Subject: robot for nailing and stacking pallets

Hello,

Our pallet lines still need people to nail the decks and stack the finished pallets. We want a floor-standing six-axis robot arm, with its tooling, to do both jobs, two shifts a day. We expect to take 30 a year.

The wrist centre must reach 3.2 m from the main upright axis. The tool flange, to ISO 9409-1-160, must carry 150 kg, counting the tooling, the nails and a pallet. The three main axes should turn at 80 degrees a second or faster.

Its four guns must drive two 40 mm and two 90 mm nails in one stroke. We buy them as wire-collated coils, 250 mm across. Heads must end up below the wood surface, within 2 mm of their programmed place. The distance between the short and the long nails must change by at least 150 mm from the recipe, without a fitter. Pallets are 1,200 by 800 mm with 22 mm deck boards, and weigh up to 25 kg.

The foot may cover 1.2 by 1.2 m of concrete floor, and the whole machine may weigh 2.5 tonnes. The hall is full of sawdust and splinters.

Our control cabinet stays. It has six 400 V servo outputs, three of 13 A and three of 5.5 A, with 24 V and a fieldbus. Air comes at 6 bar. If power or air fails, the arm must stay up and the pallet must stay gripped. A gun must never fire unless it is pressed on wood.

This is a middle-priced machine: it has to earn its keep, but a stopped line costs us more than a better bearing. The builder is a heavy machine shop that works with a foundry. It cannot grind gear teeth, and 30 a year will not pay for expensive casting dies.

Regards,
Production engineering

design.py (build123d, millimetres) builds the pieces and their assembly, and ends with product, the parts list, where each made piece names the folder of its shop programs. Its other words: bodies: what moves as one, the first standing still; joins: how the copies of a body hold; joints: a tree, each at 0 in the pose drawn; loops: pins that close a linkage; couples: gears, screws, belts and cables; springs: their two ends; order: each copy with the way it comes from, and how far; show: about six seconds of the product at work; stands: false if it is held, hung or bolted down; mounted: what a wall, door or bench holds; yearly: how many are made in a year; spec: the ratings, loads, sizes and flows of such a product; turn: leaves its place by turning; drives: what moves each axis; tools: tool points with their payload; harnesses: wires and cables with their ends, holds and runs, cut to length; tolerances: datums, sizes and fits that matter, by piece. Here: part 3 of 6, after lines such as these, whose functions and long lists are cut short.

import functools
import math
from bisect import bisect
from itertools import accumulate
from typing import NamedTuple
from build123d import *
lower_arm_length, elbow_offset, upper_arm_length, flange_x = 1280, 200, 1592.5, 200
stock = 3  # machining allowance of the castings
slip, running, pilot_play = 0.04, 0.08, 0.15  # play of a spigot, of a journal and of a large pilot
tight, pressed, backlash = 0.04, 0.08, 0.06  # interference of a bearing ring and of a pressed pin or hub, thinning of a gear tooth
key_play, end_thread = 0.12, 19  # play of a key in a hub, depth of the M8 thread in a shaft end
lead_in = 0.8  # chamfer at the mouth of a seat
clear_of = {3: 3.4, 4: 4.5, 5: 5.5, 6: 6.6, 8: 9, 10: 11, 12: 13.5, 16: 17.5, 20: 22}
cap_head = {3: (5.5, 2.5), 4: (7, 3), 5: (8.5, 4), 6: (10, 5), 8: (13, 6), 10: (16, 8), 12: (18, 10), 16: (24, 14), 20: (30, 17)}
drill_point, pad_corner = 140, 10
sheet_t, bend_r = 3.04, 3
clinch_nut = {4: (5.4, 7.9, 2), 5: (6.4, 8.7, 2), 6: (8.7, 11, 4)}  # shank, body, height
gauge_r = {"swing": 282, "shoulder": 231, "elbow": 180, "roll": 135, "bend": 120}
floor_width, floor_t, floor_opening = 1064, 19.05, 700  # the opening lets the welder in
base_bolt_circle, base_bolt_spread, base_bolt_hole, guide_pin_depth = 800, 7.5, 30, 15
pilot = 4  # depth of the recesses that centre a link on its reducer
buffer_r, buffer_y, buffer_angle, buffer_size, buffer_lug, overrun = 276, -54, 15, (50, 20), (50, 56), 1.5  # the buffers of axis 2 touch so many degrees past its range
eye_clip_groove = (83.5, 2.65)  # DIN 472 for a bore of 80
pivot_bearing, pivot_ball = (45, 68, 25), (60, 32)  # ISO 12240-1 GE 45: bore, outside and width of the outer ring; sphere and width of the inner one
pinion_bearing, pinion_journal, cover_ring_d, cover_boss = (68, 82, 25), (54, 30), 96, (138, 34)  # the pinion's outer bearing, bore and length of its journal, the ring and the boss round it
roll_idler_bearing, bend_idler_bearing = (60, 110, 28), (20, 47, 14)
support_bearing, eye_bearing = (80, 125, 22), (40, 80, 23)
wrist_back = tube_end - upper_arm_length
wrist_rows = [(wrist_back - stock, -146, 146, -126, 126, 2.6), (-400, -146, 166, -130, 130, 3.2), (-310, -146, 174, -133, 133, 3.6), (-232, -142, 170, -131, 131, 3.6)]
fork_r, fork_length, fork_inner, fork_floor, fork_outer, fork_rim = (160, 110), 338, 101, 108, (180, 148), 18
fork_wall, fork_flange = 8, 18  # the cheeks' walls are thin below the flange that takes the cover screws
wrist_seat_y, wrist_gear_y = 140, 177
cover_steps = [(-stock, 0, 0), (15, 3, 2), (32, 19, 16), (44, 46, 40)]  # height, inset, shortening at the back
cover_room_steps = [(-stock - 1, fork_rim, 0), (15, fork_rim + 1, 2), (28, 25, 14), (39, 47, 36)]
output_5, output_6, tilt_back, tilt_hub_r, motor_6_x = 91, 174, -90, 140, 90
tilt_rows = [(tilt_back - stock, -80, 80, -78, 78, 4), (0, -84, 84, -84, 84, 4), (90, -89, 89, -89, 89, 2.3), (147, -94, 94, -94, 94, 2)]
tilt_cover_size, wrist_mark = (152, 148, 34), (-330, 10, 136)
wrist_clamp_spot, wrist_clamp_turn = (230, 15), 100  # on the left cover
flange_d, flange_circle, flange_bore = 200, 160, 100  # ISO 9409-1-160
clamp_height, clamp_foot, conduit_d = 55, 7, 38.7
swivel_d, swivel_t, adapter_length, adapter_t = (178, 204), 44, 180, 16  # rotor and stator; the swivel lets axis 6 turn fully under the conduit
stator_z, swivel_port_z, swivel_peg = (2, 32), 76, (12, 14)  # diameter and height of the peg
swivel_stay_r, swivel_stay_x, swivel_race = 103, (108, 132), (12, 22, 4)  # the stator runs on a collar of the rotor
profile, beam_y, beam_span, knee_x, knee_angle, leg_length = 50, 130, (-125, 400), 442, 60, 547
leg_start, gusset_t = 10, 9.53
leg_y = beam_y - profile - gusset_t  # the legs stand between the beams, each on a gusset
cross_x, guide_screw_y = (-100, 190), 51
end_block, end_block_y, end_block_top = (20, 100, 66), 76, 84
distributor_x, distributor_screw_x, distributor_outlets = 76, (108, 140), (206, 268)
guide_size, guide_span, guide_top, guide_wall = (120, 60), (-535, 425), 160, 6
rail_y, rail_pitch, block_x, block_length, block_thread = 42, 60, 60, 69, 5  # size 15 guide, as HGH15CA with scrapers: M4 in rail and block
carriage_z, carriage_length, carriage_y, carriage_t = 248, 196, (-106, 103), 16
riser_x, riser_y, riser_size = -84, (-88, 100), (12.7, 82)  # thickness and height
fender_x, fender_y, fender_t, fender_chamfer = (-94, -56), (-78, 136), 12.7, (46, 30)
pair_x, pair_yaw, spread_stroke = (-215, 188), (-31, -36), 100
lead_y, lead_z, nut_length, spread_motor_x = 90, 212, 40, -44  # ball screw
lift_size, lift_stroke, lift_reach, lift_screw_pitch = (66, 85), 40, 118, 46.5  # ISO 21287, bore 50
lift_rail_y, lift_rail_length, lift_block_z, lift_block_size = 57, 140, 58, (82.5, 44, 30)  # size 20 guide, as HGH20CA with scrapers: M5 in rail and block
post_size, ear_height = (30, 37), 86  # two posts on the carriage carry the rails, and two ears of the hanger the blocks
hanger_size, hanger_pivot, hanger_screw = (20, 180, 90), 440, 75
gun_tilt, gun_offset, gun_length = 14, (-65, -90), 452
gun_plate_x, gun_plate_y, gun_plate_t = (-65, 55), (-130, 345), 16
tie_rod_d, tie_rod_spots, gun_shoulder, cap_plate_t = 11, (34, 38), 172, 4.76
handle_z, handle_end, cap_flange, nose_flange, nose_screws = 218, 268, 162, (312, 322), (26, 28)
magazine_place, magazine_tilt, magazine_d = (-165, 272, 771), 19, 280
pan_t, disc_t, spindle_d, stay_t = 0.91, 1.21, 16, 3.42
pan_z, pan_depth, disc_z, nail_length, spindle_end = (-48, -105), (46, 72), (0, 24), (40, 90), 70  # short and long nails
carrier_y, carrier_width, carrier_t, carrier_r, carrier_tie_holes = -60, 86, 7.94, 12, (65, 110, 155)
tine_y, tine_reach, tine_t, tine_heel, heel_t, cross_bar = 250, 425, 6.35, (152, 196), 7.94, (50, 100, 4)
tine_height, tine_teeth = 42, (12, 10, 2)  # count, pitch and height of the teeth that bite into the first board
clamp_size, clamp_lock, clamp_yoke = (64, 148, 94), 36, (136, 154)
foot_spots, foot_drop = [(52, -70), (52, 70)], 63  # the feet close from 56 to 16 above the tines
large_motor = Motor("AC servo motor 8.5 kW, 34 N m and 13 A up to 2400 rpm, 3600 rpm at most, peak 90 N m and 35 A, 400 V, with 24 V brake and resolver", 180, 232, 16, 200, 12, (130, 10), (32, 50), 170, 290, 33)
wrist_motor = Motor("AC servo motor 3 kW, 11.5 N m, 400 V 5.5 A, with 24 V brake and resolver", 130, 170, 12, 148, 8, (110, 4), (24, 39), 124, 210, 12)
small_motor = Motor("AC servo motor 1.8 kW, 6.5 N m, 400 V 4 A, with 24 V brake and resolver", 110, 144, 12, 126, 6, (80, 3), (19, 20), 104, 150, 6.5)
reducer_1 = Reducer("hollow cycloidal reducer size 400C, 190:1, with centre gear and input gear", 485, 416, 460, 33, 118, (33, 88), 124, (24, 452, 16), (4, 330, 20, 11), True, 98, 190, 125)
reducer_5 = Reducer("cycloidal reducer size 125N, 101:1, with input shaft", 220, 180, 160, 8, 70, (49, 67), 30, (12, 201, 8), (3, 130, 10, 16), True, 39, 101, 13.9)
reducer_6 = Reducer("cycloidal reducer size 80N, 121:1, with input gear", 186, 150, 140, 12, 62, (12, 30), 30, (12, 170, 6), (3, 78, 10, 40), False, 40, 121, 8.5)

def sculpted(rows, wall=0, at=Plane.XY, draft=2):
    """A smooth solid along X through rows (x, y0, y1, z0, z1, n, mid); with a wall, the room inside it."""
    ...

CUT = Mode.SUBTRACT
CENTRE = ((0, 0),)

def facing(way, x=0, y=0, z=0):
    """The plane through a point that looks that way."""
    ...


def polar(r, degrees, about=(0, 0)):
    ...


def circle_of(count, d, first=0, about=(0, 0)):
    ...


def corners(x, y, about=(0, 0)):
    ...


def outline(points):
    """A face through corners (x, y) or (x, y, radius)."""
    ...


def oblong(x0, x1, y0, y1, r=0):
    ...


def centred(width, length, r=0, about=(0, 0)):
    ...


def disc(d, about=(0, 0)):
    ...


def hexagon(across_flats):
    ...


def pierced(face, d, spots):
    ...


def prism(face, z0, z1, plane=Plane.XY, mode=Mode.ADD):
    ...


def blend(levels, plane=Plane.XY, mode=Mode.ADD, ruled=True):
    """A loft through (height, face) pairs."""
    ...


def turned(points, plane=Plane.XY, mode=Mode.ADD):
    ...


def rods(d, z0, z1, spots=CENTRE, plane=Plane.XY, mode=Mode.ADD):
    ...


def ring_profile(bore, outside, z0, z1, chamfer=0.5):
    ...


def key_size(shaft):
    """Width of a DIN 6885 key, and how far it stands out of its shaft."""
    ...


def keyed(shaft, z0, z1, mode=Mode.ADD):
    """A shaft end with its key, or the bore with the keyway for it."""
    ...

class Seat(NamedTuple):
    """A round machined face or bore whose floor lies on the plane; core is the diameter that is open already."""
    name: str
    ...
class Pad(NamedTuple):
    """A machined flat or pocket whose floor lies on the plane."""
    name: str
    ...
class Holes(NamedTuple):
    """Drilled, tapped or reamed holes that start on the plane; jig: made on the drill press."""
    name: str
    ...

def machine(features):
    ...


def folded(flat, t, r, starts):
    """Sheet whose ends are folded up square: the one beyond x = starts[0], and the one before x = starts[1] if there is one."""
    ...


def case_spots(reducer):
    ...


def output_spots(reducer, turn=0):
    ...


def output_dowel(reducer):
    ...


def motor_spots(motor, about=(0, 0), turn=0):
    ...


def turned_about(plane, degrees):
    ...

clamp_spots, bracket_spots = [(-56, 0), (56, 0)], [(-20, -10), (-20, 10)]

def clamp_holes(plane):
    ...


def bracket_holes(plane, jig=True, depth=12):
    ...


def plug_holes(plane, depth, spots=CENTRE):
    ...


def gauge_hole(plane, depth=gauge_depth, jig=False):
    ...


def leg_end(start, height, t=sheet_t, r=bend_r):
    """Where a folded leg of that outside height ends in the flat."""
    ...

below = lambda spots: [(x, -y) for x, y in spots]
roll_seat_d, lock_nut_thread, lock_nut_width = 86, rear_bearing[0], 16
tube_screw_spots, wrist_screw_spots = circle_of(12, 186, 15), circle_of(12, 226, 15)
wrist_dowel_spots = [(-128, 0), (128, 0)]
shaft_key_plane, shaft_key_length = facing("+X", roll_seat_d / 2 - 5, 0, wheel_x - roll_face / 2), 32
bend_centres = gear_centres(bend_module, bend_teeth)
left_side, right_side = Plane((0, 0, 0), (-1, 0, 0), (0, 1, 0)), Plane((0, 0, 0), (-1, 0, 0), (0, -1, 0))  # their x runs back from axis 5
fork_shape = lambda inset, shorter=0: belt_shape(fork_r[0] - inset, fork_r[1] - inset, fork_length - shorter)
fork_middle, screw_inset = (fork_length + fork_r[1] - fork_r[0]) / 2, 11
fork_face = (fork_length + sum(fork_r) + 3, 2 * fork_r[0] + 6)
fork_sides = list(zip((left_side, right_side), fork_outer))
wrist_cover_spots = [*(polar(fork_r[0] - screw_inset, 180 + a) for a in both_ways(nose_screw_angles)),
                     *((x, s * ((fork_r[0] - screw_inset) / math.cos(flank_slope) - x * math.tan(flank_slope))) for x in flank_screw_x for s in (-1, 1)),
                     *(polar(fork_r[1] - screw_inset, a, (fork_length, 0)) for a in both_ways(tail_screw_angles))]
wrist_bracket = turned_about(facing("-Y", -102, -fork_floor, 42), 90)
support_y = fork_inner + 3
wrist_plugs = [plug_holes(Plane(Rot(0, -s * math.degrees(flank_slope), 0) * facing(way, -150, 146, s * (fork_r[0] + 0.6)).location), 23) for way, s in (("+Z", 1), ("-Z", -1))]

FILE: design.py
wrist_cuts = [
    *[Pad("cover face", Plane(side.location * Pos(fork_middle, 0, outer)), *fork_face) for side, outer in fork_sides],
    *[Holes("cover screws", side.offset(outer), wrist_cover_spots, 6, 12, "tap") for side, outer in fork_sides],
    Seat("idler boss", left_side.offset(wrist_gear_y), 36, spots=[(bend_centres[1], 0)]),
    Seat("reducer face", left_side.offset(wrist_seat_y), reducer_5.outside + 8, core=170),
    Seat("reducer pilot", left_side.offset(wrist_seat_y - 21), reducer_5.body, 21, 170, True),
    Seat("motor face", left_side.offset(wrist_seat_y), 180, core=116, spots=[(bend_centres[2], 0)]),
    Seat("motor pilot", left_side.offset(wrist_seat_y - 21), wrist_motor.body, 21, 116, True, [(bend_centres[2], 0)]),
    Seat("idler pin bore", left_side.offset(wrist_gear_y - 15), bend_idler_bearing[0], 15, 0, True, [(bend_centres[1], 0)]),
    Holes("idler screw", left_side.offset(wrist_gear_y - 15), [(bend_centres[1], 0)], 8, 18, "tap"),
    Holes("reducer screws", left_side.offset(wrist_seat_y), case_spots(reducer_5), 8, 19, "tap"),
    Holes("motor screws", left_side.offset(wrist_seat_y), motor_spots(wrist_motor, (bend_centres[2], 0)), 8, 16, "tap"),
    gauge_hole(facing("-Y", gauge_r["bend"], -fork_floor), fork_floor - fork_inner + 1),  # under the right cover
    Seat("bearing boss", right_side.offset(support_y + support_bearing[2]), 162, core=112),
    Seat("bearing seat", right_side.offset(support_y), support_bearing[1] + slip / 2, support_bearing[2], 112, True),
    Seat("back face", facing("-X", wrist_back), 310, core=150),
    Holes("tube screws", facing("-X", wrist_back), wrist_screw_spots, 12, 23, "tap"),
    Holes("dowels", facing("-X", wrist_back), wrist_dowel_spots, 12, 16, "ream"),
    bracket_holes(wrist_bracket, depth=16), *wrist_plugs]


@functools.cache
def wrist_casting():
    motor, seat = [(bend_centres[2], 0)], wrist_seat_y + stock
    with BuildPart() as casting:
        add(sculpted(wrist_rows))
        for side, outer in fork_sides:
            blend([(fork_inner, fork_shape(6)), (fork_inner + 8, fork_shape(-1)), (outer + stock, fork_shape(0))], side)
        blend([(-10, centred(56, 28, 6)), (0, centred(50, 24, 4))], facing("+Z", *wrist_mark))  # pad for a warning label
        # Rooms for motor 5, the gears and the cables
        prism(centred(2 * fork_inner, 240, 46), wrist_back + 32, wrist_rows[-1][0] - 11, facing("+X"), CUT)
        rods(188, wrist_back - 10, wrist_back + 40, plane=facing("+X"), mode=CUT)
        for side, outer in fork_sides:
            blend([(z, fork_shape(inset, 9)) for z, inset in ((fork_floor, fork_wall), (outer - fork_flange - 9, fork_wall), (outer - fork_flange, fork_rim), (190, fork_rim))], side, CUT)
        for holes in wrist_plugs:
            rods(30, -fork_rim, -4, plane=holes.plane)
        prism(centred(160, 140, 40, (330, 0)), 80, 120, right_side, CUT)
        rods(reducer_5.outside + 4, fork_floor - 2, seat, plane=left_side)
        rods(176, fork_floor - 2, seat, motor, left_side)
        turned([(0, fork_floor - 2), (28, fork_floor - 2), (18, wrist_gear_y - 6), (14, wrist_gear_y - 1), (14, wrist_gear_y + stock), (0, wrist_gear_y + stock)], facing("+Y", -bend_centres[1]))
        rods(156, fork_floor - 2, support_y + support_bearing[2] + stock, plane=right_side)
        for d, spots in ((reducer_5.body, CENTRE), (wrist_motor.body, motor)):
            rods(d - 2 * stock, 80, 170, spots, left_side, CUT)
            rods(d + 4, 80, wrist_seat_y - 20, spots, left_side, CUT)
        rods(support_bearing[1] - 10, 80, 170, plane=right_side, mode=CUT)
    return casting.part


def make_wrist_housing():
    with BuildPart() as housing:
        add(wrist_casting())
        machine(wrist_cuts)
    return housing.part


wrist_clamp = turned_about(facing("+Z", *wrist_clamp_spot, cover_steps[-1][0]), wrist_clamp_turn)
wrist_clamp_holes = clamp_holes(wrist_clamp)
wrist_cover_cuts = [Pad("joint face", facing("-Z", fork_middle), *fork_face),
                    Seat("counterbores", facing("+Z", z=10), 11.5, 28, spots=wrist_cover_spots),
                    Holes("screw holes", facing("+Z", z=10), wrist_cover_spots, clear_of[6], 10.3, jig=True)]


@functools.cache
def wrist_cover_casting():
    with BuildPart() as casting:
        blend([(z, fork_shape(inset, shorter)) for z, inset, shorter in cover_steps], ruled=False)
        blend([(z, fork_shape(inset, shorter)) for z, inset, shorter in cover_room_steps], mode=CUT)
        for spot in clamp_spots:
            blend([(-19, disc(13, spot)), (-2, disc(17, spot))], wrist_clamp)
    return casting.part


def make_wrist_cover():
    with BuildPart() as cover:
        add(wrist_cover_casting())
        machine(wrist_cover_cuts)
    return cover.part


def make_left_wrist_cover():
    """The same casting, tapped for the last clamp of the conduit."""
    with BuildPart() as cover:
        add(make_wrist_cover())
        machine([wrist_clamp_holes])
    return cover.part


def wrist_gasket_flat():
    return pierced(fork_shape(0.5).cut(fork_shape(fork_rim - 0.5)).face(), clear_of[6], wrist_cover_spots)


reducer_6_seat, motor_6_seat = output_6 - reducer_6.flange[1], motor_6_x - small_motor.flange_t
journal_spots, tilt_cover_spots, journal_y = circle_of(4, 67, 45), corners(56, 54), output_5
tilt_half, swivel_stay_plane, swivel_stay_spots = fork_inner - 3, facing("-Z", z=-swivel_stay_r), [(x, 0) for x in swivel_stay_x]
tilt_plugs = [plug_holes(Plane((101, *polar(91, a)), (1, 0, 0), (0, *polar(1, a))), 20) for a in (75, 105)]
tilt_cuts = [
    Seat("reducer 6 face", facing("+X", reducer_6_seat), 194, core=140),
    Seat("reducer 6 pilot", facing("+X", motor_6_seat), reducer_6.body, reducer_6_seat - motor_6_seat, 96, True),
    Seat("motor pilot", facing("+X", motor_6_seat - 21), small_motor.body, 21, 96, True),
    Holes("reducer 6 screws", facing("+X", reducer_6_seat), case_spots(reducer_6), 6, 14, "tap"),
    Pad("back face", facing("-X", tilt_back), 210, 226),
    Holes("cover screws", facing("-X", tilt_back), tilt_cover_spots, 6, 12, "tap"),
    Seat("left face", facing("+Y", y=tilt_half), 2 * tilt_hub_r + 4),
    Seat("reducer 5 pilot", facing("+Y", y=output_5), reducer_5.output, tilt_half - output_5, fit=True),
    Holes("reducer 5 screws", facing("+Y", y=output_5), output_spots(reducer_5), 10, 18, "tap"),
    Seat("right face", facing("-Y", y=-tilt_half), 2 * tilt_hub_r + 4, core=50),
    Seat("journal pilot", facing("-Y", y=-journal_y), support_bearing[0], tilt_half - journal_y, 50, True),
    Holes("journal screws", facing("-Y", y=-journal_y), journal_spots, 6, 12, "tap"),
    Holes("motor screws", facing("+X", motor_6_seat), motor_spots(small_motor), 6, 15, "tap", jig=True),
    gauge_hole(facing("-Y", gauge_r["bend"], -tilt_half)), gauge_hole(facing("+Z", gauge_r["bend"], 0, 95), jig=True),
    Holes("stay screws", swivel_stay_plane, swivel_stay_spots, 6, 11, "tap", jig=True),
    *tilt_plugs]


@functools.cache
def tilt_casting():
    half = tilt_half + stock
    with BuildPart() as casting:
        add(sculpted(tilt_rows))
        turned([(0, -half), (tilt_hub_r - 1, -half), (tilt_hub_r, 9 - half, 3), (84, 10 - half), (70, -78), (70, 50), (82, 68), (90, half - 10), (tilt_hub_r, half - 9, 3), (tilt_hub_r - 1, half), (0, half)], facing("+Y"))
        split(bisect_by=facing("+X", tilt_back - stock))
        blend([(z, oblong(swivel_stay_x[0] - 12 - s, swivel_stay_x[1] + 11, -14 - s, 14 + s, 5)) for z, s in ((-18, 3), (0, 0))], swivel_stay_plane)
        turned([(0, -100), (62, -100), (62, motor_6_seat - 20, 6), (49, motor_6_seat - 20), (49, motor_6_seat + stock), (72, motor_6_seat + stock), (72, 150), (0, 150)], facing("+X"), CUT)
        prism(oblong(-70, 63, -69, 69, 42), tilt_back + 22, motor_6_seat - 24, facing("+X"), CUT)
        turned([(0, 40), (28, 40), (26.5, 110), (0, 110)], turned_about(facing("-Y"), 90), CUT)
    return casting.part


def make_tilt_housing():
    with BuildPart() as housing:
        add(tilt_casting())
        machine(tilt_cuts)
    return housing.part


tilt_cover_cuts = [Pad("joint face", facing("-Z"), 164, 160), Seat("counterbores", facing("+Z", z=10), 11.5, 24, spots=tilt_cover_spots),
                   Holes("screw holes", facing("+Z", z=10), tilt_cover_spots, clear_of[6], 10.3)]


@functools.cache
def tilt_cover_casting():
    width, length, height = tilt_cover_size
    with BuildPart() as casting:
        blend([(-stock, centred(width, length, 36)), (16, centred(width - 3, length - 3, 35)), (height, centred(width - 26, length - 56, 20))])
        blend([(-stock - 1, centred(width - 18, length - 18, 62)), (13, centred(width - 21, length - 21, 60)), (height - 8, centred(width - 40, length - 62, 36))], mode=CUT)
    return casting.part


def make_tilt_cover():
    with BuildPart() as cover:
        add(tilt_cover_casting())
        machine(tilt_cover_cuts)
    return cover.part


journal_r, journal_length = (support_bearing[0] + tight / 2) / 2, support_y + support_bearing[2] - journal_y
journal_profile = [(27, 0), (39, 0), (40 - slip / 2, 2), (40 - slip / 2, 9), (journal_r, 11), (journal_r, journal_length), (45, journal_length), (45, journal_length + 6), (28, journal_length + 6), (27, journal_length + 5)]
journal_cuts = [Holes("screw holes", facing("+Z", z=journal_length + 6), journal_spots, clear_of[6], journal_length + 7, jig=True)]


def make_support_journal():
    with BuildPart() as journal:
        turned(journal_profile)
        machine(journal_cuts)
    return journal.part


flange_t = flange_x - output_6
tool_spots, tool_dowel_spots = circle_of(6, flange_circle, 0), [polar(flange_circle / 2, 30)]
flange_profile = [(25, -flange_t), (reducer_6.output / 2, -flange_t), (reducer_6.output / 2, 1 - flange_t - pilot), (reducer_6.output / 2 + 1, -flange_t - pilot), (flange_d / 2 - 1, -flange_t - pilot),
                  (flange_d / 2, 1 - flange_t - pilot), (flange_d / 2, -1), (flange_d / 2 - 1, 0), (flange_bore / 2 + 1, 0), (flange_bore / 2, -1), (flange_bore / 2, -6), (25, -6)]
flange_cuts = [Seat("counterbores", facing("+Z", z=-16), 17.5, 10, spots=output_spots(reducer_6)),
               Holes("reducer screws", facing("+Z", z=-16), output_spots(reducer_6), clear_of[10], 11),
               Holes("tool screws", facing("+Z"), tool_spots, 12, 20, "tap"),
               Holes("tool dowel", facing("+Z"), tool_dowel_spots, 12, 16, "ream"),
               Holes("reducer dowel", facing("+Z"), output_dowel(reducer_6), 8, flange_t + 1, "ream"),
               gauge_hole(facing("-X", -flange_d / 2, 0, -flange_t / 2), 8, jig=True)]


def make_tool_flange():
    with BuildPart() as flange:
        turned(flange_profile)
        machine(flange_cuts)
    return flange.part


# ---- Cable brackets

bracket_heights = {"Short cable bracket": 60, "Medium cable bracket": 100, "Tall cable bracket": 175}


def cable_bracket_flat(height):
    """A tie goes round the bridge at its top."""
    end = leg_end(0, height)
    half = [(-32, 20, 4), (end - 38, 20, 3), (end - 38, 8, 3), (end - 24, 8, 3), (end - 24, 20, 3), (end, 20, 4)]
    flat = outline([*[(x, -y, r) for x, y, r in half], *half[::-1]]).cut(centred(10, 24, 3, (end - 12, 0))).face()
    return pierced(flat, clear_of[6], bracket_spots)


def make_cable_bracket(height):
    with BuildPart() as bracket:
        folded(cable_bracket_flat(height), sheet_t, bend_r, (0,))
    return bracket.part


# ---- Frame of the nailing head

beam_z = swivel_t + adapter_t + profile / 2
adapter_screw_x, adapter_dowel_spots = (-70, -35, 35, 70), [(0, -beam_y), (0, beam_y)]
adapter_spots = [(x, s * beam_y) for x in adapter_screw_x for s in (-1, 1)]  # outside the flange, so that the head comes off whole
cross_length = 2 * beam_y + profile
adapter_cuts = [Seat("pilot bore", facing("+Z", z=-0.5), flange_bore, adapter_t + 0.5, fit=True),
                Holes("flange screws", facing("+Z", z=adapter_t), tool_spots, clear_of[12], adapter_t + 0.3),
                Holes("beam screws", facing("+Z", z=adapter_t), adapter_spots, clear_of[10], adapter_t + 0.3),
                Holes("dowels", facing("+Z", z=adapter_t), tool_dowel_spots + adapter_dowel_spots, 12, adapter_t + 1, "ream", jig=True)]


def swivel_stay_flat():
    """Its fork takes the swivel's peg, so that the stator stays with the tilt housing."""
    end, slot = flange_x + swivel_peg[1] + 9, swivel_peg[0] / 2 + 0.1
    fork = [(end, -16, 3), (end, -slot, 2), (end - 20, -slot, 3), (end - 20, slot, 3), (end, slot, 2), (end, 16, 3)]
    return pierced(outline([(swivel_stay_x[0] - 11, -16, 4), *fork, (swivel_stay_x[0] - 11, 16, 4)]), clear_of[6], swivel_stay_spots)


def make_swivel_stay():
    with BuildPart() as stay:
        prism(swivel_stay_flat(), 0, sheet_t)
    return stay.part


def make_head_adapter():
    with BuildPart() as adapter:
        prism(centred(adapter_length, cross_length), 0, adapter_t)
        machine(adapter_cuts)
    return adapter.part


def slotted_section():
    """Corners and hollows of the 50 x 50 extrusion with four 8 mm T-slots."""
    h = profile / 2
    slot = [(h, 4), (h - 3.5, 4), (h - 3.5, 10.5), (h - 10, 10.5), (h - 15, 6)]
    side = [(h, 2 - h), *[(x, -y) for x, y in slot], *slot[::-1], (h, h - 2)]
    points = [p for turn in (lambda x, y: (x, y), lambda x, y: (-y, x), lambda x, y: (-x, -y), lambda x, y: (y, -x)) for p in (turn(*q) for q in side)]
    return points, [corners(4.75, 4.75, about) for about in corners(h - 7.25, h - 7.25)]


def slotted_bar(start, end):
    points, hollows = slotted_section()
    prism(outline(points).cut(*map(outline, hollows)).face(), start, end, facing("+X"))


beam_bolt_x, leg_bolt_x = (290, 375), (35, 120)
clamp_x, clamp_plate_x, cross_bar_z = 227, (142, 322), leg_length - cross_bar[1] / 2
clamp_screw_x = (clamp_plate_x[0] + 18, clamp_x - 18)
end_block_spots = [(end_block_y + y, 0) for y in (-4, 28)]
beam_cuts = [Holes("adapter screws", facing("-Z", z=-profile / 2), [(x, 0) for x in adapter_screw_x], 10, profile - 8, "tap", True),
             Holes("dowel", facing("-Z", z=-profile / 2), CENTRE, 12, 33, "ream", True),
             Holes("cross member screws", facing("+Z", z=profile / 2), [(x, 0) for x in cross_x], 10, profile - 8, "tap", True),
             Holes("distributor screws", facing("+Z", z=profile / 2), [(x, 0) for x in distributor_screw_x], 8, profile - 16, "tap", True),
             Holes("gusset bolts", facing("+Y", y=profile / 2), [(x, 0) for x in beam_bolt_x], clear_of[8], profile + 1, jig=True)]
cross_cuts = [Holes("screw holes", facing("+Z", z=profile / 2), [(s * x, 0) for x in (beam_y, guide_screw_y) for s in (-1, 1)], clear_of[10], profile + 1, jig=True),
              Holes("end block screws", facing("+Y", y=profile / 2), end_block_spots, 10, profile - 8, "tap", True)]
leg_cuts = [Holes("gusset bolts", facing("+Y", y=profile / 2), [(x, 0) for x in leg_bolt_x], clear_of[8], profile + 1, jig=True),
            Holes("fork screws", facing("-Z", z=-profile / 2), [(x, 0) for x in (*clamp_screw_x, cross_bar_z - 25, cross_bar_z + 25)], 10, profile - 6, "tap", True)]


def make_head_beam():
    with BuildPart() as beam:
        slotted_bar(*beam_span)
        machine(beam_cuts)
    return beam.part


def make_cross_member():
    with BuildPart() as member:
        slotted_bar(-cross_length / 2, cross_length / 2)
        machine(cross_cuts)
    return member.part


def make_fork_leg():
    with BuildPart() as leg:
        slotted_bar(leg_start, leg_length)
        machine(leg_cuts)
    return leg.part


gusset_spots = [(x - knee_x, 0) for x in beam_bolt_x], [polar(x, knee_angle) for x in leg_bolt_x]

def gusset_flat():
    start, tip, h = beam_bolt_x[0] - knee_x - 18, polar(leg_bolt_x[1] + 18, knee_angle), profile / 2
    points = [(start, -h, 6), (h * math.tan(math.radians(knee_angle / 2)), -h, 10), (*polar(h, knee_angle - 90, tip), 6), (*polar(h, knee_angle + 90, tip), 6), (-50, h, 40), (start, h, 6)]
    return pierced(outline(points), clear_of[8], sum(gusset_spots, []))


def make_knee_gusset():
    with BuildPart() as gusset:
        prism(gusset_flat(), 0, gusset_t)
    return gusset.part


end_block_cuts = [Holes("screw holes", facing("+X", end_block[0], -end_block_y, beam_z + profile - end_block_top), end_block_spots, clear_of[10], end_block[0] + 1, jig=True)]


def make_end_block():
    with BuildPart() as block:
        prism(oblong(0, end_block[0], -end_block[1] / 2, end_block[1] / 2), 0, end_block[2])
        machine(end_block_cuts)
    return block.part


end_block_x = cross_x[0] - profile / 2 - end_block[0]


def guide_section():
    """Corners and hollows of the two-chamber extrusion that carries the rails; its back corners are solid, and take the screws."""
    w, h, t, solid = guide_size[0] / 2, guide_size[1] / 2, guide_wall, 2 * guide_screw_y - guide_size[0] / 2
    chamber = [(2, t - 1 - h), (solid, t - 1 - h), (solid, 4), (w - t + 1, 4), (w - t + 1, h - t - 1), (2, h - t - 1)]
    return corners(w, h), [chamber, [(-y, z) for y, z in chamber[::-1]]]


rail_length = guide_span[1] - guide_span[0]
rail_screw_x = [guide_span[0] + rail_pitch * (k + 0.5) for k in range(rail_length // rail_pitch)]
guide_z = guide_top + guide_size[1] / 2
lead_bearing_x = (pair_x[0] - spread_stroke - nut_length / 2 - 12, pair_x[1] + spread_stroke + nut_length / 2 + 12)
valve_span, valve_screws = (-470, -172), corners(160, guide_screw_y, (-321, 0))
guide_cap_spots = [(s * guide_screw_y, 4) for s in (-1, 1)]
lead_bearing_spots, spread_motor_spots = [(-12, 34), (12, 34)], [(-44, 34), (44, 34)]  # above the screw
guide_brackets = [Plane((x, s * guide_size[0] / 2, -22), (0, 0, -1), (0, s, 0)) for x, s in ((-160, 1), (-160, -1), (-40, -1), (300, -1))]
guide_beam_cuts = [
    Holes("rail screws", facing("+Z", z=guide_size[1] / 2), [(x, s * rail_y) for s in (-1, 1) for x in rail_screw_x], 4, 12, "tap", True),
    Holes("cross member screws", facing("-Z", z=-guide_size[1] / 2), [(x, s * guide_screw_y) for x in cross_x for s in (-1, 1)], 10, 20, "tap", True),
    Holes("valve screws", facing("-Z", z=-guide_size[1] / 2), valve_screws, 6, 16, "tap", True),
    Holes("drive screws", facing("+Y", 0, guide_size[0] / 2, lead_z - guide_z), [(x + u, v) for x in lead_bearing_x for u, v in lead_bearing_spots] + [(spread_motor_x + u, v) for u, v in spread_motor_spots], 6, 12, "tap", True),
    Holes("end cap screws", facing("-X", guide_span[0]), guide_cap_spots, 5, 12, "tap", True),
    *map(bracket_holes, guide_brackets)]


def make_guide_beam():
    points, hollows = guide_section()
    with BuildPart() as beam:
        prism(outline(points).cut(*map(outline, hollows)).face(), *guide_span, facing("+X"))
        machine(guide_beam_cuts)
    return beam.part


def guide_cap_flat():
    """Its tab stands before the end of one rail."""
    w, h = guide_size[0] / 2 + 8, guide_size[1] / 2
    return pierced(outline([(-w, h - 4, 4), (-w, -h - 8, 4), (4, -h - 8, 3), (4, -h - 28, 4), (w, -h - 28, 4), (w, h - 4, 4)][::-1]), clear_of[5], guide_cap_spots)


def make_guide_cap():
    with BuildPart() as cap:
        prism(guide_cap_flat(), 0, sheet_t)
    return cap.part


# ---- Gun pairs

lift_spots, lift_block_spots = corners(lift_screw_pitch / 2, lift_screw_pitch / 2), corners(18, 16)
lift_rail_spots = [(lift_rail_length / 2 + k * rail_pitch, 0) for k in (-1, 0, 1)]
lift_rail_x = hanger_size[0] / 2 + lift_block_size[2]
lift_rails = [Plane((s * lift_rail_x, -s * lift_rail_y, 0), (0, 0, 1), (-s, 0, 0)) for s in (1, -1)]
post_spots = corners(9, 10, (0, post_size[1] / 2))
post_screw_spots = [(s * (lift_rail_x + v), u - s * lift_rail_y) for s in (1, -1) for u, v in post_spots]
post_cuts = [Pad("foot", facing("-X", z=-post_size[1] / 2), 48, 48), Holes("foot screws", facing("-X"), post_spots, 6, 18, "tap"),
             Pad("rail seat", facing("+Z", lift_rail_length / 2), lift_rail_length + 20, 48), Holes("rail screws", facing("+Z"), lift_rail_spots, 5, 14, "tap")]
block_spots, nut_spots = corners(13, 13), [(x, lead_y + 6) for x in (1, 14)]
carriage_block_spots = [(x + u, y + v) for x, y in corners(block_x, rail_y) for u, v in block_spots]
carriage_pockets, pocket_depth, post_screw_sunk = [(56, 82, 68, 30), (-44, -84, 52, 30)], 13, 6.5
riser_spots, fender_spots = [(riser_x, y) for y in (-76, 86)], [(riser_x, y) for y in (-62, 44, 86)]


def carriage_cuts(yaw):
    back = facing("-Z")
    pair = turned_about(back, -yaw)
    return [Holes("block screws", back, carriage_block_spots, clear_of[4], carriage_t + 0.3), Holes("nut screws", back, below(nut_spots), clear_of[6], carriage_t + 0.3),
            *[Pad("lightening pocket", facing("-Z", x, y, pocket_depth), width, length, pocket_depth) for x, y, width, length in carriage_pockets],
            Holes("riser screws", back, below(riser_spots), clear_of[6], carriage_t + 0.3),
            Holes("cylinder screws", pair, lift_spots, clear_of[8], carriage_t + 0.3),
            Seat("counterbores", pair.offset(-post_screw_sunk), 11.5, post_screw_sunk, spots=below(post_screw_spots)),
            Holes("post screws", pair.offset(-post_screw_sunk), below(post_screw_spots), clear_of[6], carriage_t - post_screw_sunk + 0.3)]


def make_carriage(yaw):
    with BuildPart() as carriage:
        prism(oblong(-carriage_length / 2, carriage_length / 2, *carriage_y), 0, carriage_t)
        machine(carriage_cuts(yaw))
    return carriage.part


riser_cuts = [Holes("carriage screws", facing("-Y", z=riser_size[0] / 2), [(y, 0) for _, y in riser_spots], 6, 16, "tap", True),
              Holes("fender screws", facing("+Y", 0, riser_size[1], riser_size[0] / 2), [(y, 0) for _, y in fender_spots], 6, 16, "tap", True)]


def carriage_riser_flat():
    """A driver reaches the screws of the lift's block through its notch."""
    (y0, y1), top = riser_y, riser_size[1]
    return outline([(y0, 0), (y1, 0), (y1, top), (24, top), (24, 30, 8), (-48, 30, 8), (-48, top), (y0 + 12, top)])


def make_carriage_riser():
    with BuildPart() as riser:
        prism(carriage_riser_flat(), 0, riser_size[0])
        machine(riser_cuts)
    return riser.part


fender_cuts = [Holes("screw holes", facing("+Z", z=fender_t), fender_spots, clear_of[6], fender_t + 1, jig=True)]


def carriage_fender_flat():
    """The chamfered plate that keeps hoses and splinters out of the lift."""
    (x0, x1), (y0, y1), (along, deep) = fender_x, fender_y, fender_chamfer
    return outline([(x0, y0, 3), (x1 - deep + 8, y0, 3), (x1, y0 + along, 3), (x1, y1 - along, 3), (x1 - deep, y1, 3), (x0, y1, 3)])


def make_carriage_fender():
    with BuildPart() as fender:
        prism(carriage_fender_flat(), 0, fender_t)
        machine(fender_cuts)
    return fender.part


def post_blank():
    with BuildPart() as bar:
        prism(oblong(-stock, lift_rail_length, -post_size[0] / 2, post_size[0] / 2), -post_size[1], stock)
    return bar.part


def make_guide_post():
    with BuildPart() as post:
        add(post_blank())
        machine(post_cuts)
    return post.part


hanger_top = carriage_z + carriage_t + lift_reach
ear_spots = [(s * lift_rail_y + v, lift_block_z - lift_reach + u) for s in (-1, 1) for u, v in lift_block_spots]
hanger_spots = [(s * y, hanger_pivot - hanger_top + t * z) for y, z in [polar(hanger_screw, gun_tilt)] for s in (-1, 1) for t in (-1, 1)]
hanger_cuts = [Pad("arch", facing("+X", -hanger_size[0] / 2 - 0.5, 0, 68), 104, 80, hanger_size[0] + 0.5),
               Holes("gun plate screws", facing("+X", hanger_size[0] / 2), hanger_spots, clear_of[8], hanger_size[0] + 0.3),
               Pad("room for the cylinder", facing("+X", -hanger_size[0] / 2 - 0.5, 0, -50), lift_size[0] + 6, 100, hanger_size[0] + 0.5),
               Holes("block screws", facing("+X", hanger_size[0] / 2), ear_spots, clear_of[5], hanger_size[0] + 0.3),
               Holes("rod screw", facing("-Z"), CENTRE, clear_of[10], 29, jig=True)]


def make_gun_hanger():
    with BuildPart() as hanger:
        prism(centred(*hanger_size[:2]), -ear_height, hanger_size[2])
        machine(hanger_cuts)
    return hanger.part


gun_in_pair = Pos(0, 0, hanger_pivot) * Rot(-gun_tilt, 0, 0) * Pos(*gun_offset, gun_plate_t / 2)
magazine_in_pair = Pos(*magazine_place) * Rot(-magazine_tilt, 0, 0)
gun_in_magazine = magazine_in_pair.inverse() * gun_in_pair
carrier_screw_y, stay_screw_y = (132, 176, 220), (212, 235, 325)
gun_plate_windows, gun_hanger_spots = [(-5, 194, 60, 276), (0, 0, 48, 84), (-5, -86, 92, 64)], [(s * hanger_screw - gun_offset[1], 0) for s in (-1, 1)]
gun_plate_cuts = [*[Pad("window", facing("+Z", x, y, -gun_plate_t - 0.5), width, length, gun_plate_t + 0.5) for x, y, width, length in gun_plate_windows],
                  Holes("tie rod screws", facing("+Z"), corners(*tie_rod_spots), clear_of[6], gun_plate_t + 0.3),
                  Holes("hanger screws", facing("+X", gun_plate_x[1], 0, -gun_plate_t / 2), gun_hanger_spots, 8, 22, "tap"),
                  Holes("stay screws", facing("+X", gun_plate_x[1], 0, -gun_plate_t / 2), [(y, 0) for y in stay_screw_y], 6, 14, "tap"),
                  Holes("carrier screws", facing("-X", gun_plate_x[0], 0, -gun_plate_t / 2), [(y, 0) for y in carrier_screw_y], 8, 18, "tap")]


def make_gun_plate():
    with BuildPart() as plate:
        prism(oblong(*gun_plate_x, *gun_plate_y), -gun_plate_t, 0)
        machine(gun_plate_cuts)
    return plate.part


def cap_plate_flat():
    x, y = tie_rod_spots[0] + 18, tie_rod_spots[1] + 28
    waist = [(x, -y, 9), (x, -34, 12), (x - 12, -14, 20), (x - 12, 14, 20), (x, 34, 12), (x, y, 9)]
    return pierced(outline(waist + [(-u, -v, r) for u, v, r in waist]), clear_of[6], corners(*tie_rod_spots))


def make_cap_plate():
    with BuildPart() as plate:
        prism(cap_plate_flat(), 0, cap_plate_t)
    return plate.part


tie_rod_profile = [(0, cap_plate_t), (tie_rod_d / 2 - 0.5, cap_plate_t), (tie_rod_d / 2, cap_plate_t + 0.5), (tie_rod_d / 2, cap_flange), (3.1, cap_flange), (3.1, cap_flange + 3), (4, cap_flange + 3),
                   (4, gun_shoulder + 15), (3, gun_shoulder + 16), (0, gun_shoulder + 16)]
tie_rod_thread = Holes("thread", facing("-Z", z=cap_plate_t), CENTRE, 6, 15, "tap")


def make_tie_rod():
    with BuildPart() as rod:
        turned(tie_rod_profile)
        machine([tie_rod_thread])
    return rod.part


handle_screw = (handle_end - 15, handle_z)
stay_spots = [[(y, -gun_plate_t / 2) for y in pair] for pair in (stay_screw_y[1:], stay_screw_y[:2])]  # of the near and of the far gun


def handle_stay_flat():
    y0, y1 = stay_screw_y[1] - 24, gun_plate_y[1]
    flat = outline([(y0, -gun_plate_t - 4, 4), (y1, -gun_plate_t - 4, 4), (y1, handle_z + 16, 10), (y0, handle_z + 16, 10)]).cut(oblong(y0 + 50, y1 - 28, 68, handle_z - 26, 12)).face()
    return pierced(pierced(flat, clear_of[6], stay_spots[0]), clear_of[8], [handle_screw])


def far_stay_flat():
    y0, y1, top, edge = stay_screw_y[0] - 12, stay_screw_y[1] + 11, -gun_plate_t - 4, handle_end
    flat = outline([(y0, top, 4), (y1, top, 4), (y1, 4, 10), (y0 + 6, 70, 20), (y0 + 4, 112, 6), (edge, 154, 6), (edge, 316, 4), (edge - 18, 316, 4), (edge - 30, 192, 10), (y0 - 24, 162, 8),
                    (y0 - 24, 80, 10), (y0, 30, 20)])
    return pierced(pierced(flat, clear_of[6], stay_spots[1]), clear_of[8], [handle_screw])


def make_handle_stay(flat):
    with BuildPart() as stay:
        prism(flat, 0, stay_t)
    return stay.part


carrier_fold = gun_in_magazine.position.X + gun_plate_x[0] - carrier_t - carrier_r
carrier_cuts = [Holes("spindle screw", facing("-Z"), CENTRE, clear_of[10], carrier_t + 1, jig=True)]


def carrier_flat(pan):
    """The foot lies on a pan at that height; the slotted upright reaches the edge of the gun plate."""
    screws = [(leg_end(carrier_fold, pan - p.Z, carrier_t, carrier_r), -p.Y) for y in carrier_screw_y for p in [(gun_in_magazine * Pos(0, y, -gun_plate_t / 2)).position]]
    (x0, y0), _, (x1, y1) = screws
    near, far = -carrier_y - carrier_width / 2, -carrier_y + carrier_width / 2
    points = [(-22, -22, 8), (carrier_fold + 44, -22, 8), (carrier_fold + 70, near, 8), (x1 - 30, near, 6), (x1 - 16, y1 - 16, 6), (x1 + 15, y1 - 16, 5),
              (x0 + 15, y0 + 16, 5), (x0 - 16, y0 + 16, 6), (x0 - 30, far, 6), (-22, far, 8)]
    flat = outline(points).cut(oblong(x1 - 180, x1 - 40, -carrier_y - 12, -carrier_y + 12, 11.5)).face()
    return pierced(pierced(flat, 8, [(x1 - x, far - 12) for x in carrier_tie_holes]), clear_of[8], screws)


def make_magazine_carrier(pan):
    with BuildPart() as carrier:
        folded(carrier_flat(pan), carrier_t, carrier_r, (carrier_fold,))
        machine(carrier_cuts)
    return carrier.part


def pan_flat():
    return pierced(disc(magazine_d + 2 * pan_t), clear_of[10], CENTRE)


def make_magazine_pan():
    with BuildPart() as pan:
        prism(pan_flat(), 0, pan_t)
    return pan.part


rim_sweep, rim_tail, rim_turn = 310, 170, -7


def make_magazine_rim(depth):
    """A rolled strip; its straight tail leads the nails to the gun."""
    r = magazine_d / 2
    with BuildPart() as rim:
        revolve(Plane.XZ * oblong(r, r + pan_t, pan_t, depth), Axis.Z, rim_sweep)
        prism(oblong(r, r + pan_t, -rim_tail, 0), pan_t, depth)
    return rim.part


def magazine_floor_flat():
    return pierced(disc(magazine_d - 0.2), spindle_d + 2, CENTRE)


def make_magazine_floor():
    with BuildPart() as floor:
        prism(magazine_floor_flat(), 0, pan_t)
    return floor.part


def magazine_disc_flat():
    return pierced(disc(magazine_d), spindle_d + 0.5, CENTRE)


def make_magazine_disc():
    with BuildPart() as plate:
        prism(magazine_disc_flat(), -disc_t, 0)
    return plate.part


collar_length, keeper_d = 32, 5
collar_profile = ring_profile(spindle_d + 0.5, 27, 0, collar_length)


def make_disc_collar():
    with BuildPart() as collar:
        turned(collar_profile)
    return collar.part


def spindle_profile(pan):
    return [(0, pan + pan_t), (spindle_d / 2, pan + pan_t), (spindle_d / 2, spindle_end - 3), (spindle_d / 2 - 2, spindle_end), (0, spindle_end)]


def spindle_cuts(pan, seat):
    return [Holes("thread", facing("-Z", z=pan + pan_t), CENTRE, 10, 22, "tap"),
            Holes("keeper hole", facing("+Y", 0, spindle_d / 2, seat + collar_length + keeper_d / 2), CENTRE, keeper_d, spindle_d + 1, "ream", True)]


def make_spindle(pan, seat):
    with BuildPart() as spindle:
        turned(spindle_profile(pan))
        machine(spindle_cuts(pan, seat))
    return spindle.part


# ---- Pallet fork; X runs down the legs, and -Z along the tines

clamp_plate_t, jaw_t = 9.53, 12.7
yoke_spots, clamp_side_spots = [(0, -30), (0, 30)], corners(33, 25, (0, 47))
heel = profile / 2 + cross_bar[0] + 8
clamp_plate_spots = [(x, s * leg_y) for x in clamp_screw_x for s in (-1, 1)]


def cylinder_plate_flat():
    flat = pierced(oblong(*clamp_plate_x, -leg_y - 18, leg_y + 18, 6), clear_of[10], clamp_plate_spots)
    return pierced(flat.cut(oblong(clamp_screw_x[0], clamp_x - 10, -36, 36, 12)).face(), clear_of[8], [(clamp_x + z, y) for y, z in clamp_side_spots])


def make_cylinder_plate():
    with BuildPart() as plate:
        prism(cylinder_plate_flat(), 0, clamp_plate_t)
    return plate.part


fork_bar_cuts = [Holes("screw holes", facing("+Y", y=cross_bar[0] / 2), corners(leg_y, 25), clear_of[10], cross_bar[0] + 1, jig=True),
                 Holes("ways for the screw heads", facing("+Y", y=cross_bar[0] / 2), corners(leg_y, 25), 18, cross_bar[2] + 1, jig=True)]


def make_fork_bar():
    depth, height, wall = cross_bar
    with BuildPart() as bar:
        prism(centred(depth, height, 2 * wall).cut(centred(depth - 2 * wall, height - 2 * wall, wall)).face(), -tine_y, tine_y, facing("+X"))
        machine(fork_bar_cuts)
    return bar.part


tine_sole = leg_length + 8
tine_spots = [(tine_sole - tine_height / 2, y) for y in (-50, 8)]


def tine_heel_flat():
    return pierced(oblong(tine_sole - tine_heel[0], tine_sole, heel - tine_heel[1], heel, 6), clear_of[8], tine_spots)


def make_tine_heel():
    with BuildPart() as plate:
        prism(tine_heel_flat(), 0, heel_t)
    return plate.part


def tine_flat():
    top, tail, (count, pitch, height) = tine_sole - tine_height, tine_spots[0][1] - 16, tine_teeth
    teeth = [p for y in range(round(heel + 16 + count * pitch), round(heel + 16), -pitch) for p in ((top, y), (top - height, y - 4), (top, y - 5))]
    return pierced(outline([(top, tail, 6), (tine_sole, tail, 6), (tine_sole, heel + 20), (tine_sole - 24, tine_reach, 5), (top, tine_reach, 5), *teeth]), clear_of[8], tine_spots)


def make_fork_tine():
    with BuildPart() as tine:
        prism(tine_flat(), 0, tine_t)
    return tine.part


jaw_cuts = [Holes("yoke screws", facing("+Z", z=jaw_t), yoke_spots, clear_of[10], jaw_t + 1, jig=True), Holes("feet", facing("+Z", z=jaw_t), foot_spots, 10, jaw_t + 3, "tap", True)]


def clamp_jaw_flat():
    x, y = foot_spots[1]
    return oblong(-clamp_size[0] / 2 + 2, x + 18, -y - 18, y + 18, 12)


def make_clamp_jaw():
    with BuildPart() as jaw:
        prism(clamp_jaw_flat(), 0, jaw_t)
        machine(jaw_cuts)
    return jaw.part


# ---- Standard parts

def make_screw(d, length):
    """ISO 4762."""
    head, key = cap_head[d]
    tip, edge = min(0.6, 0.12 * d), d / 10
    with BuildPart() as screw:
        turned([(0, -length), (d / 2 - tip, -length), (d / 2, tip - length), (d / 2, 0), (head / 2, 0), (head / 2, d - edge), (head / 2 - edge, d), (0, d)])
        prism(hexagon(key), 0.45 * d, d, mode=CUT)
    return screw.part


def make_base_bolt():
    """ISO 4017 M24 x 100."""
    with BuildPart() as bolt:
        turned([(0, -100), (11.4, -100), (12, -99.4), (12, 0), (0, 0)])
        prism(hexagon(36), 0, 15)
    return bolt.part


def make_nut(d, across_flats, height, insert=0):
    with BuildPart() as nut:
        prism(pierced(hexagon(across_flats), d, CENTRE), 0, height)
        if insert:
            prism(pierced(disc(across_flats - 1.5), d, CENTRE), height, height + insert)
    return nut.part


def make_ring(bore, outside, height):
    """A washer, sleeve or standoff."""
    with BuildPart() as ring:
        prism(pierced(disc(outside), bore, CENTRE), 0, height)
    return ring.part


def make_pivot_ball():
    sphere, width = pivot_ball
    with BuildPart() as ring:
        Sphere(sphere / 2 - 0.03)
        turned(ring_profile(pivot_bearing[0], pivot_bearing[1], -width / 2, width / 2, lead_in), mode=Mode.INTERSECT)
    return ring.part


def make_pivot_race():
    bore, outside, width = pivot_bearing
    with BuildPart() as ring:
        turned(ring_profile(bore, outside, -width / 2, width / 2, lead_in))
        Sphere(pivot_ball[0] / 2, mode=CUT)
    return ring.part


def make_circlip():
    """DIN 472, as it sits in its groove."""
    d = eye_clip_groove[0]
    eyes = [polar(d / 2 - 5, a) for a in (-20, 20)]
    with BuildPart() as clip:
        prism(pierced(disc(d), d - 10, [(2, 0)]), 0, 2.5)
        prism(oblong(0, d, -11, 11), 0, 2.5, mode=CUT)
        rods(8, 0, 2.5, eyes)
        rods(3, 0, 2.5, eyes, mode=CUT)
    return clip.part


def make_bush(bore, outside, length):
    """As sold, with an E7 bore: pressing it in closes that by about 0.03."""
    return make_ring(bore + running, outside + tight, length)


def make_dowel(d, length):
    """ISO 2338 m6, at its nominal size."""
    with BuildPart() as dowel:
        turned([(0, 0), (0.4 * d, 0), (d / 2, d / 10), (d / 2, length - d / 10), (0.4 * d, length), (0, length)])
    return dowel.part


def make_diamond_pin(d, length):
    """A locating pin whose head bears only across Y, so that it takes up an error of pitch."""
    r, head, edge = (d + tight * d / 20) / 2, (d - slip / 4) / 2, d / 10
    with BuildPart() as pin:
        turned([(0, 0), (r - edge, 0), (r, edge), (r, guide_pin_depth - 1), (r - edge - 0.5, guide_pin_depth - 1), (r - edge - 0.5, guide_pin_depth + 1), (head, guide_pin_depth + 1),
                (head, length - edge), (head - edge, length), (0, length)])
        for s in (-1, 1):
            prism(outline([(s * x * d, y * d) for x, y in ((0.05, -0.55), (0.6, -0.55), (0.6, 0.55), (0.05, 0.55), (0.4, 0))]), guide_pin_depth, length, mode=CUT)
    return pin.part


def make_anchor():
    """What stands above the floor of an M16 anchor, with its washer and nut."""
    with BuildPart() as anchor:
        rods(16, -floor_t, 34)
        rods(30, 0, 3)
        prism(hexagon(24), 3, 17.8)
    return anchor.part


def make_stop_buffer():
    d, height = buffer_size
    with BuildPart() as buffer:
        turned([(0, -20), (4.4, -20), (5, -19.4), (5, 0), (d / 2, 0), (d / 2, height, 3), (0, height)])
    return buffer.part


def make_earth_stud():
    with BuildPart() as stud:
        rods(6, -10, 24)
        prism(hexagon(13), 0, 10)
    return stud.part


def make_taper_plug():
    """DIN 906."""
    with BuildPart() as plug:
        turned([(0, -10), (7.4, -10), (8, -9.4), (8, 0), (0, 0)])
        prism(hexagon(8), -5, 0, mode=CUT)
    return plug.part


def make_clinch_nut(d):
    shank, body, height = clinch_nut[d]
    with BuildPart() as nut:
        turned([(d / 2, -0.9), (shank / 2, -0.9), (shank / 2, 0), (body / 2, 0), (body / 2, height), (d / 2, height)])
    return nut.part


def make_collar_plug():
    with BuildPart() as plug:
        turned([(0, -10), (7.4, -10), (8, -9.4), (8, 0), (14, 0), (14, 4), (13, 5), (0, 5)])
        prism(hexagon(8), -2, 5, mode=CUT)
    return plug.part


def make_bearing_ring(size, inner):
    """One ring of a rolling bearing."""
    bore, outside, width = size
    middle, ridge, play = (bore + outside) / 4, (outside - bore) / 12, 0.03 * inner
    track = [(middle - 0.5 * inner, width), (middle - 0.5 * inner, 0.75 * width - play), (middle + ridge - play, 0.75 * width - play),
             (middle + ridge - play, 0.25 * width + play), (middle - 0.5 * inner, 0.25 * width + play), (middle - 0.5 * inner, 0)]
    r, c = (bore / 2, 1) if inner else (outside / 2, -1)
    with BuildPart() as ring:
        turned([(r + c, 0), (r, 1), (r, width - 1), (r + c, width), *track])
    return ring.part


def make_needle_bearing():
    bore, outside, width = pinion_bearing
    with BuildPart() as ring:
        turned(ring_profile(bore + slip, outside, 0, width))
    return ring.part


def make_seal(size):
    """A radial lip seal."""
    a, b, width = size[0] / 2, size[1] / 2, size[2]
    with BuildPart() as seal:
        turned([(b, 0), (b, width), (a + 2, width), (a, width - 6), (a + 1.5, width - 9), (a + 4, width - 3), (b - 3, width - 3), (b - 3, 0)])
    return seal.part


def make_o_ring(bore, cord):
    with BuildPart() as ring:
        Torus((bore + cord) / 2, cord / 2)
    return ring.part


def o_ring_groove(d, z):
    """For a 3 mm cord in a spigot."""
    turned([(d / 2 - 2.4, z - 2.1), (d / 2 + 1, z - 2.1), (d / 2 + 1, z + 2.1), (d / 2 - 2.4, z + 2.1)], mode=CUT)


def make_spigot_o_ring(d, z):
    """Drawn with its squeeze of a fifth into the bore."""
    with BuildPart() as ring:
        turned([(d / 2 + r, z + h, 1.2) for r, h in corners(1.5, 1.5, (-0.9, 0))])
    return ring.part


def make_lock_nut():
    with BuildPart() as nut:
        turned([(lock_nut_thread / 2, 0), (54, 0), (60, 3), (60, lock_nut_width), (lock_nut_thread / 2, lock_nut_width)])
        rods(7, 8, lock_nut_width, circle_of(4, 105), mode=CUT)
    return nut.part


def make_shaft_key():
    with BuildPart() as key:
        prism(centred(key_size(roll_seat_d)[0], shaft_key_length, pad_corner), 0, 9)
    return key.part


def make_conduit_clamp(ball):
    """A split holder for the conduit, which runs along Y; the ball kind lets it swivel."""
    r = conduit_d / 2
    outer = [(30, 34), (48, 16, 24), (48, -16, 24), (30, -34)] if ball else [(34, 20, 3), (34, -20, 3)]
    end = outer[0][1]
    with BuildPart() as clamp:
        prism(pierced(centred(130, 40, 8), clear_of[6], clamp_spots), 0, clamp_foot)
        prism(centred(44, 30, 5), clamp_foot, clamp_height - r - 6)
        turned([(r + 5, -end), (r, -10), (r, 10), (r + 5, end), *outer], facing("+Y", z=clamp_height))
        if not ball:
            prism(centred(22, 30, 4), clamp_height + 30, clamp_height + 46)
    return clamp.part


# ---- Servo motors

def motor_sockets(motor):
    """Planes on the mouths of the power and the resolver socket, or where the small motor's potted leads come out."""
    if motor is large_motor:
        return [facing("+X", motor.body / 2 + 16, y, 50 - motor.length) for y in (-18, 18)]
    if motor is wrist_motor:
        return [facing("-Z", 20, y, -motor.length - 12) for y in (-18, 18)]
    return [facing("+X", motor.body / 2 - 6, y, -motor_6_x) for y in (-9, 9)]


def motor_seal(motor):
    """Diameter and height of the O-ring on the pilot."""
    return (motor.spigot[0], 4.5) if motor is large_motor else (motor.body, -motor.flange_t - 10)


motor_bridges = {wrist_motor: facing("-Z", -12, 42, -wrist_motor.length - 10), large_motor: facing("-Y", 0, -large_motor.body / 2 - 10, 26 - large_motor.length)}  # each takes a cable tie


def make_motor_case(motor):
    length, r, room = motor.length, (motor.body - slip) / 2, motor.body / 2 - 12
    with BuildPart() as case:
        prism(pierced((centred(motor.flange, motor.flange) & disc(motor.corner)).face(), clear_of[motor.screw], motor_spots(motor)), -motor.flange_t, 0)
        turned([(0, 0), ((motor.spigot[0] - slip) / 2, 0), ((motor.spigot[0] - slip) / 2, motor.spigot[1] - 1), (motor.spigot[0] / 2 - 1, motor.spigot[1]), (0, motor.spigot[1])])
        if motor is large_motor:
            eight = lambda flats: outline([(*p, 10) for p in circle_of(8, flats / math.cos(math.pi / 8), 22.5)])
            prism(eight(motor.body - 10), -0.6 * length, -motor.flange_t)
            for ribs in (centred(motor.body, 8, 0, (0, 24)), centred(motor.body, 8, 0, (0, -24)), centred(8, motor.body, 0, (24, 0)), centred(8, motor.body, 0, (-24, 0))):
                prism(ribs, -0.6 * length, -motor.flange_t)
            blend([(-length, eight(motor.body - 30)), (16 - length, eight(motor.body)), (-0.6 * length, eight(motor.body))])
        else:
            turned([(0, -length), (r, -length, 8), (r, -0.7 * length), (r - 1, 1 - 0.7 * length), (r, 2 - 0.7 * length), (r, -motor.flange_t), (0, -motor.flange_t)])
        o_ring_groove(*motor_seal(motor))
        seat, shaft = motor.shaft[0] + 2, motor.shaft[0] / 2 + 4
        turned([(0, -0.94 * length), (room, -0.94 * length), (room, -0.66 * length), (shaft, -0.66 * length), (shaft, -0.64 * length), (seat, -0.64 * length), (seat, -0.56 * length), (room, -0.56 * length),
                (room, -0.1 * length), (seat, -0.1 * length), (seat, -0.03 * length), (shaft, -0.03 * length), (shaft, 20), (0, 20)], mode=CUT)
        for plane, d in zip(motor_sockets(motor), (26 if motor is large_motor else 20, 16)):
            if motor is small_motor:
                prism(oblong(-9, 9, motor_6_x - length, 8), 0, 8, plane, CUT)  # the leads lie in this groove while the motor passes its pilot
            else:
                turned([(0, -20), (d / 2, -20), (d / 2, 0), (d / 2 - 2, 0), (d / 2 - 2, -9), (d / 2 - 4, -9), (d / 2 - 4, 0), (0, 0)], plane)
        if motor in motor_bridges:
            prism(centred(28, 6), -10, 0, motor_bridges[motor])
            prism(centred(16, 6), -10, -4, motor_bridges[motor], CUT)
    return case.part


def make_motor_stator(motor):
    length, room = motor.length, motor.body / 2 - 12
    with BuildPart() as stator:
        turned([(0.6 * room, -0.48 * length), (0.66 * room, -0.54 * length, 2), (room - 3, -0.54 * length, 2), (room, -0.48 * length), (room, -0.18 * length), (room - 3, -0.12 * length, 2), (0.66 * room, -0.12 * length, 2), (0.6 * room, -0.18 * length)])
    return stator.part


def make_motor_rotor(motor):
    length, journal, magnets = motor.length, motor.shaft[0] / 2 + 1.5, 0.6 * (motor.body / 2 - 12) - 0.7
    with BuildPart() as rotor:
        turned([(0, -0.92 * length), (journal, -0.92 * length), (journal, -0.57 * length + 0.03), (journal + 4, -0.57 * length + 0.03), (journal + 4, -0.48 * length), (magnets, -0.48 * length), (magnets, -0.18 * length),
                (journal + 4, -0.18 * length), (journal + 4, -0.1 * length - 0.03), (journal, -0.1 * length - 0.03), (journal, motor.spigot[1]), (0, motor.spigot[1])])
        keyed(motor.shaft[0], motor.spigot[1], motor.shaft[1])
        if motor is wrist_motor:
            rods(2 * journal, 0, motor.spigot[1] + 1)
        rods(8, motor.shaft[1] - end_thread, motor.shaft[1], mode=CUT)
        rods(1.9 * magnets, -0.7 * length, -0.68 * length)  # brake disc
        rods(2 * journal + 10, -0.91 * length, -0.85 * length)  # resolver rotor
    return rotor.part


def make_motor_bearing(motor):
    with BuildPart() as bearing:
        turned(ring_profile(motor.shaft[0] + 3.06, 2 * motor.shaft[0] + 4, 0, 0.07 * motor.length))
    return bearing.part


def make_motor_brake(motor):
    length, room, hole = motor.length, motor.body / 2 - 12, motor.shaft[0] / 2 + 4
    with BuildPart() as brake:
        turned([(hole, -0.82 * length), (room - 3, -0.82 * length), (room - 3, -0.66 * length), (hole, -0.66 * length), (hole, 0.2 - 0.68 * length), (0.62 * room, 0.2 - 0.68 * length), (0.62 * room, -0.2 - 0.7 * length), (hole, -0.2 - 0.7 * length)])
    return brake.part


def make_motor_resolver(motor):
    with BuildPart() as resolver:
        turned(ring_profile(motor.shaft[0] + 14, motor.shaft[0] + 40, -0.94 * motor.length, -0.84 * motor.length))
    return resolver.part


# ---- Cycloidal reducers

def reducer_inside(reducer):
    """Journal and bearing seat radius, width of a main bearing, and the heights between which the discs run."""
    span = reducer.length - reducer.nose
    return 0.43 * reducer.body, 0.47 * reducer.body, 0.14 * span, -reducer.nose - 0.28 * span, 0.2 * span - reducer.length


def crank_spots(reducer):
    return circle_of(3, 0.54 * reducer.body)


def carrier_posts(reducer, grow=0):
    count, circle, size, step = reducer.output_screws
    r, half, sweep = (circle / 2, 0.7 * size, step * (count - 1) / 2) if reducer.through else (0.32 * reducer.body, 0.06 * reducer.body, 14)
    with BuildSketch(mode=Mode.PRIVATE) as posts:
        for group in (60, 180, 300):
            SlotArc(Edge.make_three_point_arc(*(polar(r, group + a) for a in (-sweep, 0, sweep))), 2 * (half - 0.2 + grow))
    return posts.sketch


def make_reducer_case(reducer):
    _, seat, _, front, back = reducer_inside(reducer)
    r, (near, far), size = (reducer.body - pilot_play) / 2, reducer.flange, reducer.case_screws[2]
    with BuildPart() as case:
        rods(2 * r, -reducer.length, -reducer.nose)
        turned(ring_profile(2 * seat, reducer.outside, -far, -near, 1))
        turned([(0, 0), (seat, 0), (seat, front), (0.455 * reducer.body, front), (0.455 * reducer.body, back), (seat, back), (seat, -reducer.length), (0, -reducer.length)], mode=CUT)
        o_ring_groove(reducer.body, -reducer.o_ring)
        if reducer is reducer_1:
            rods(size, -far, 36 - far, case_spots(reducer), mode=CUT)
        else:
            rods(clear_of[size], -far, -near, case_spots(reducer), mode=CUT)
    return case.part
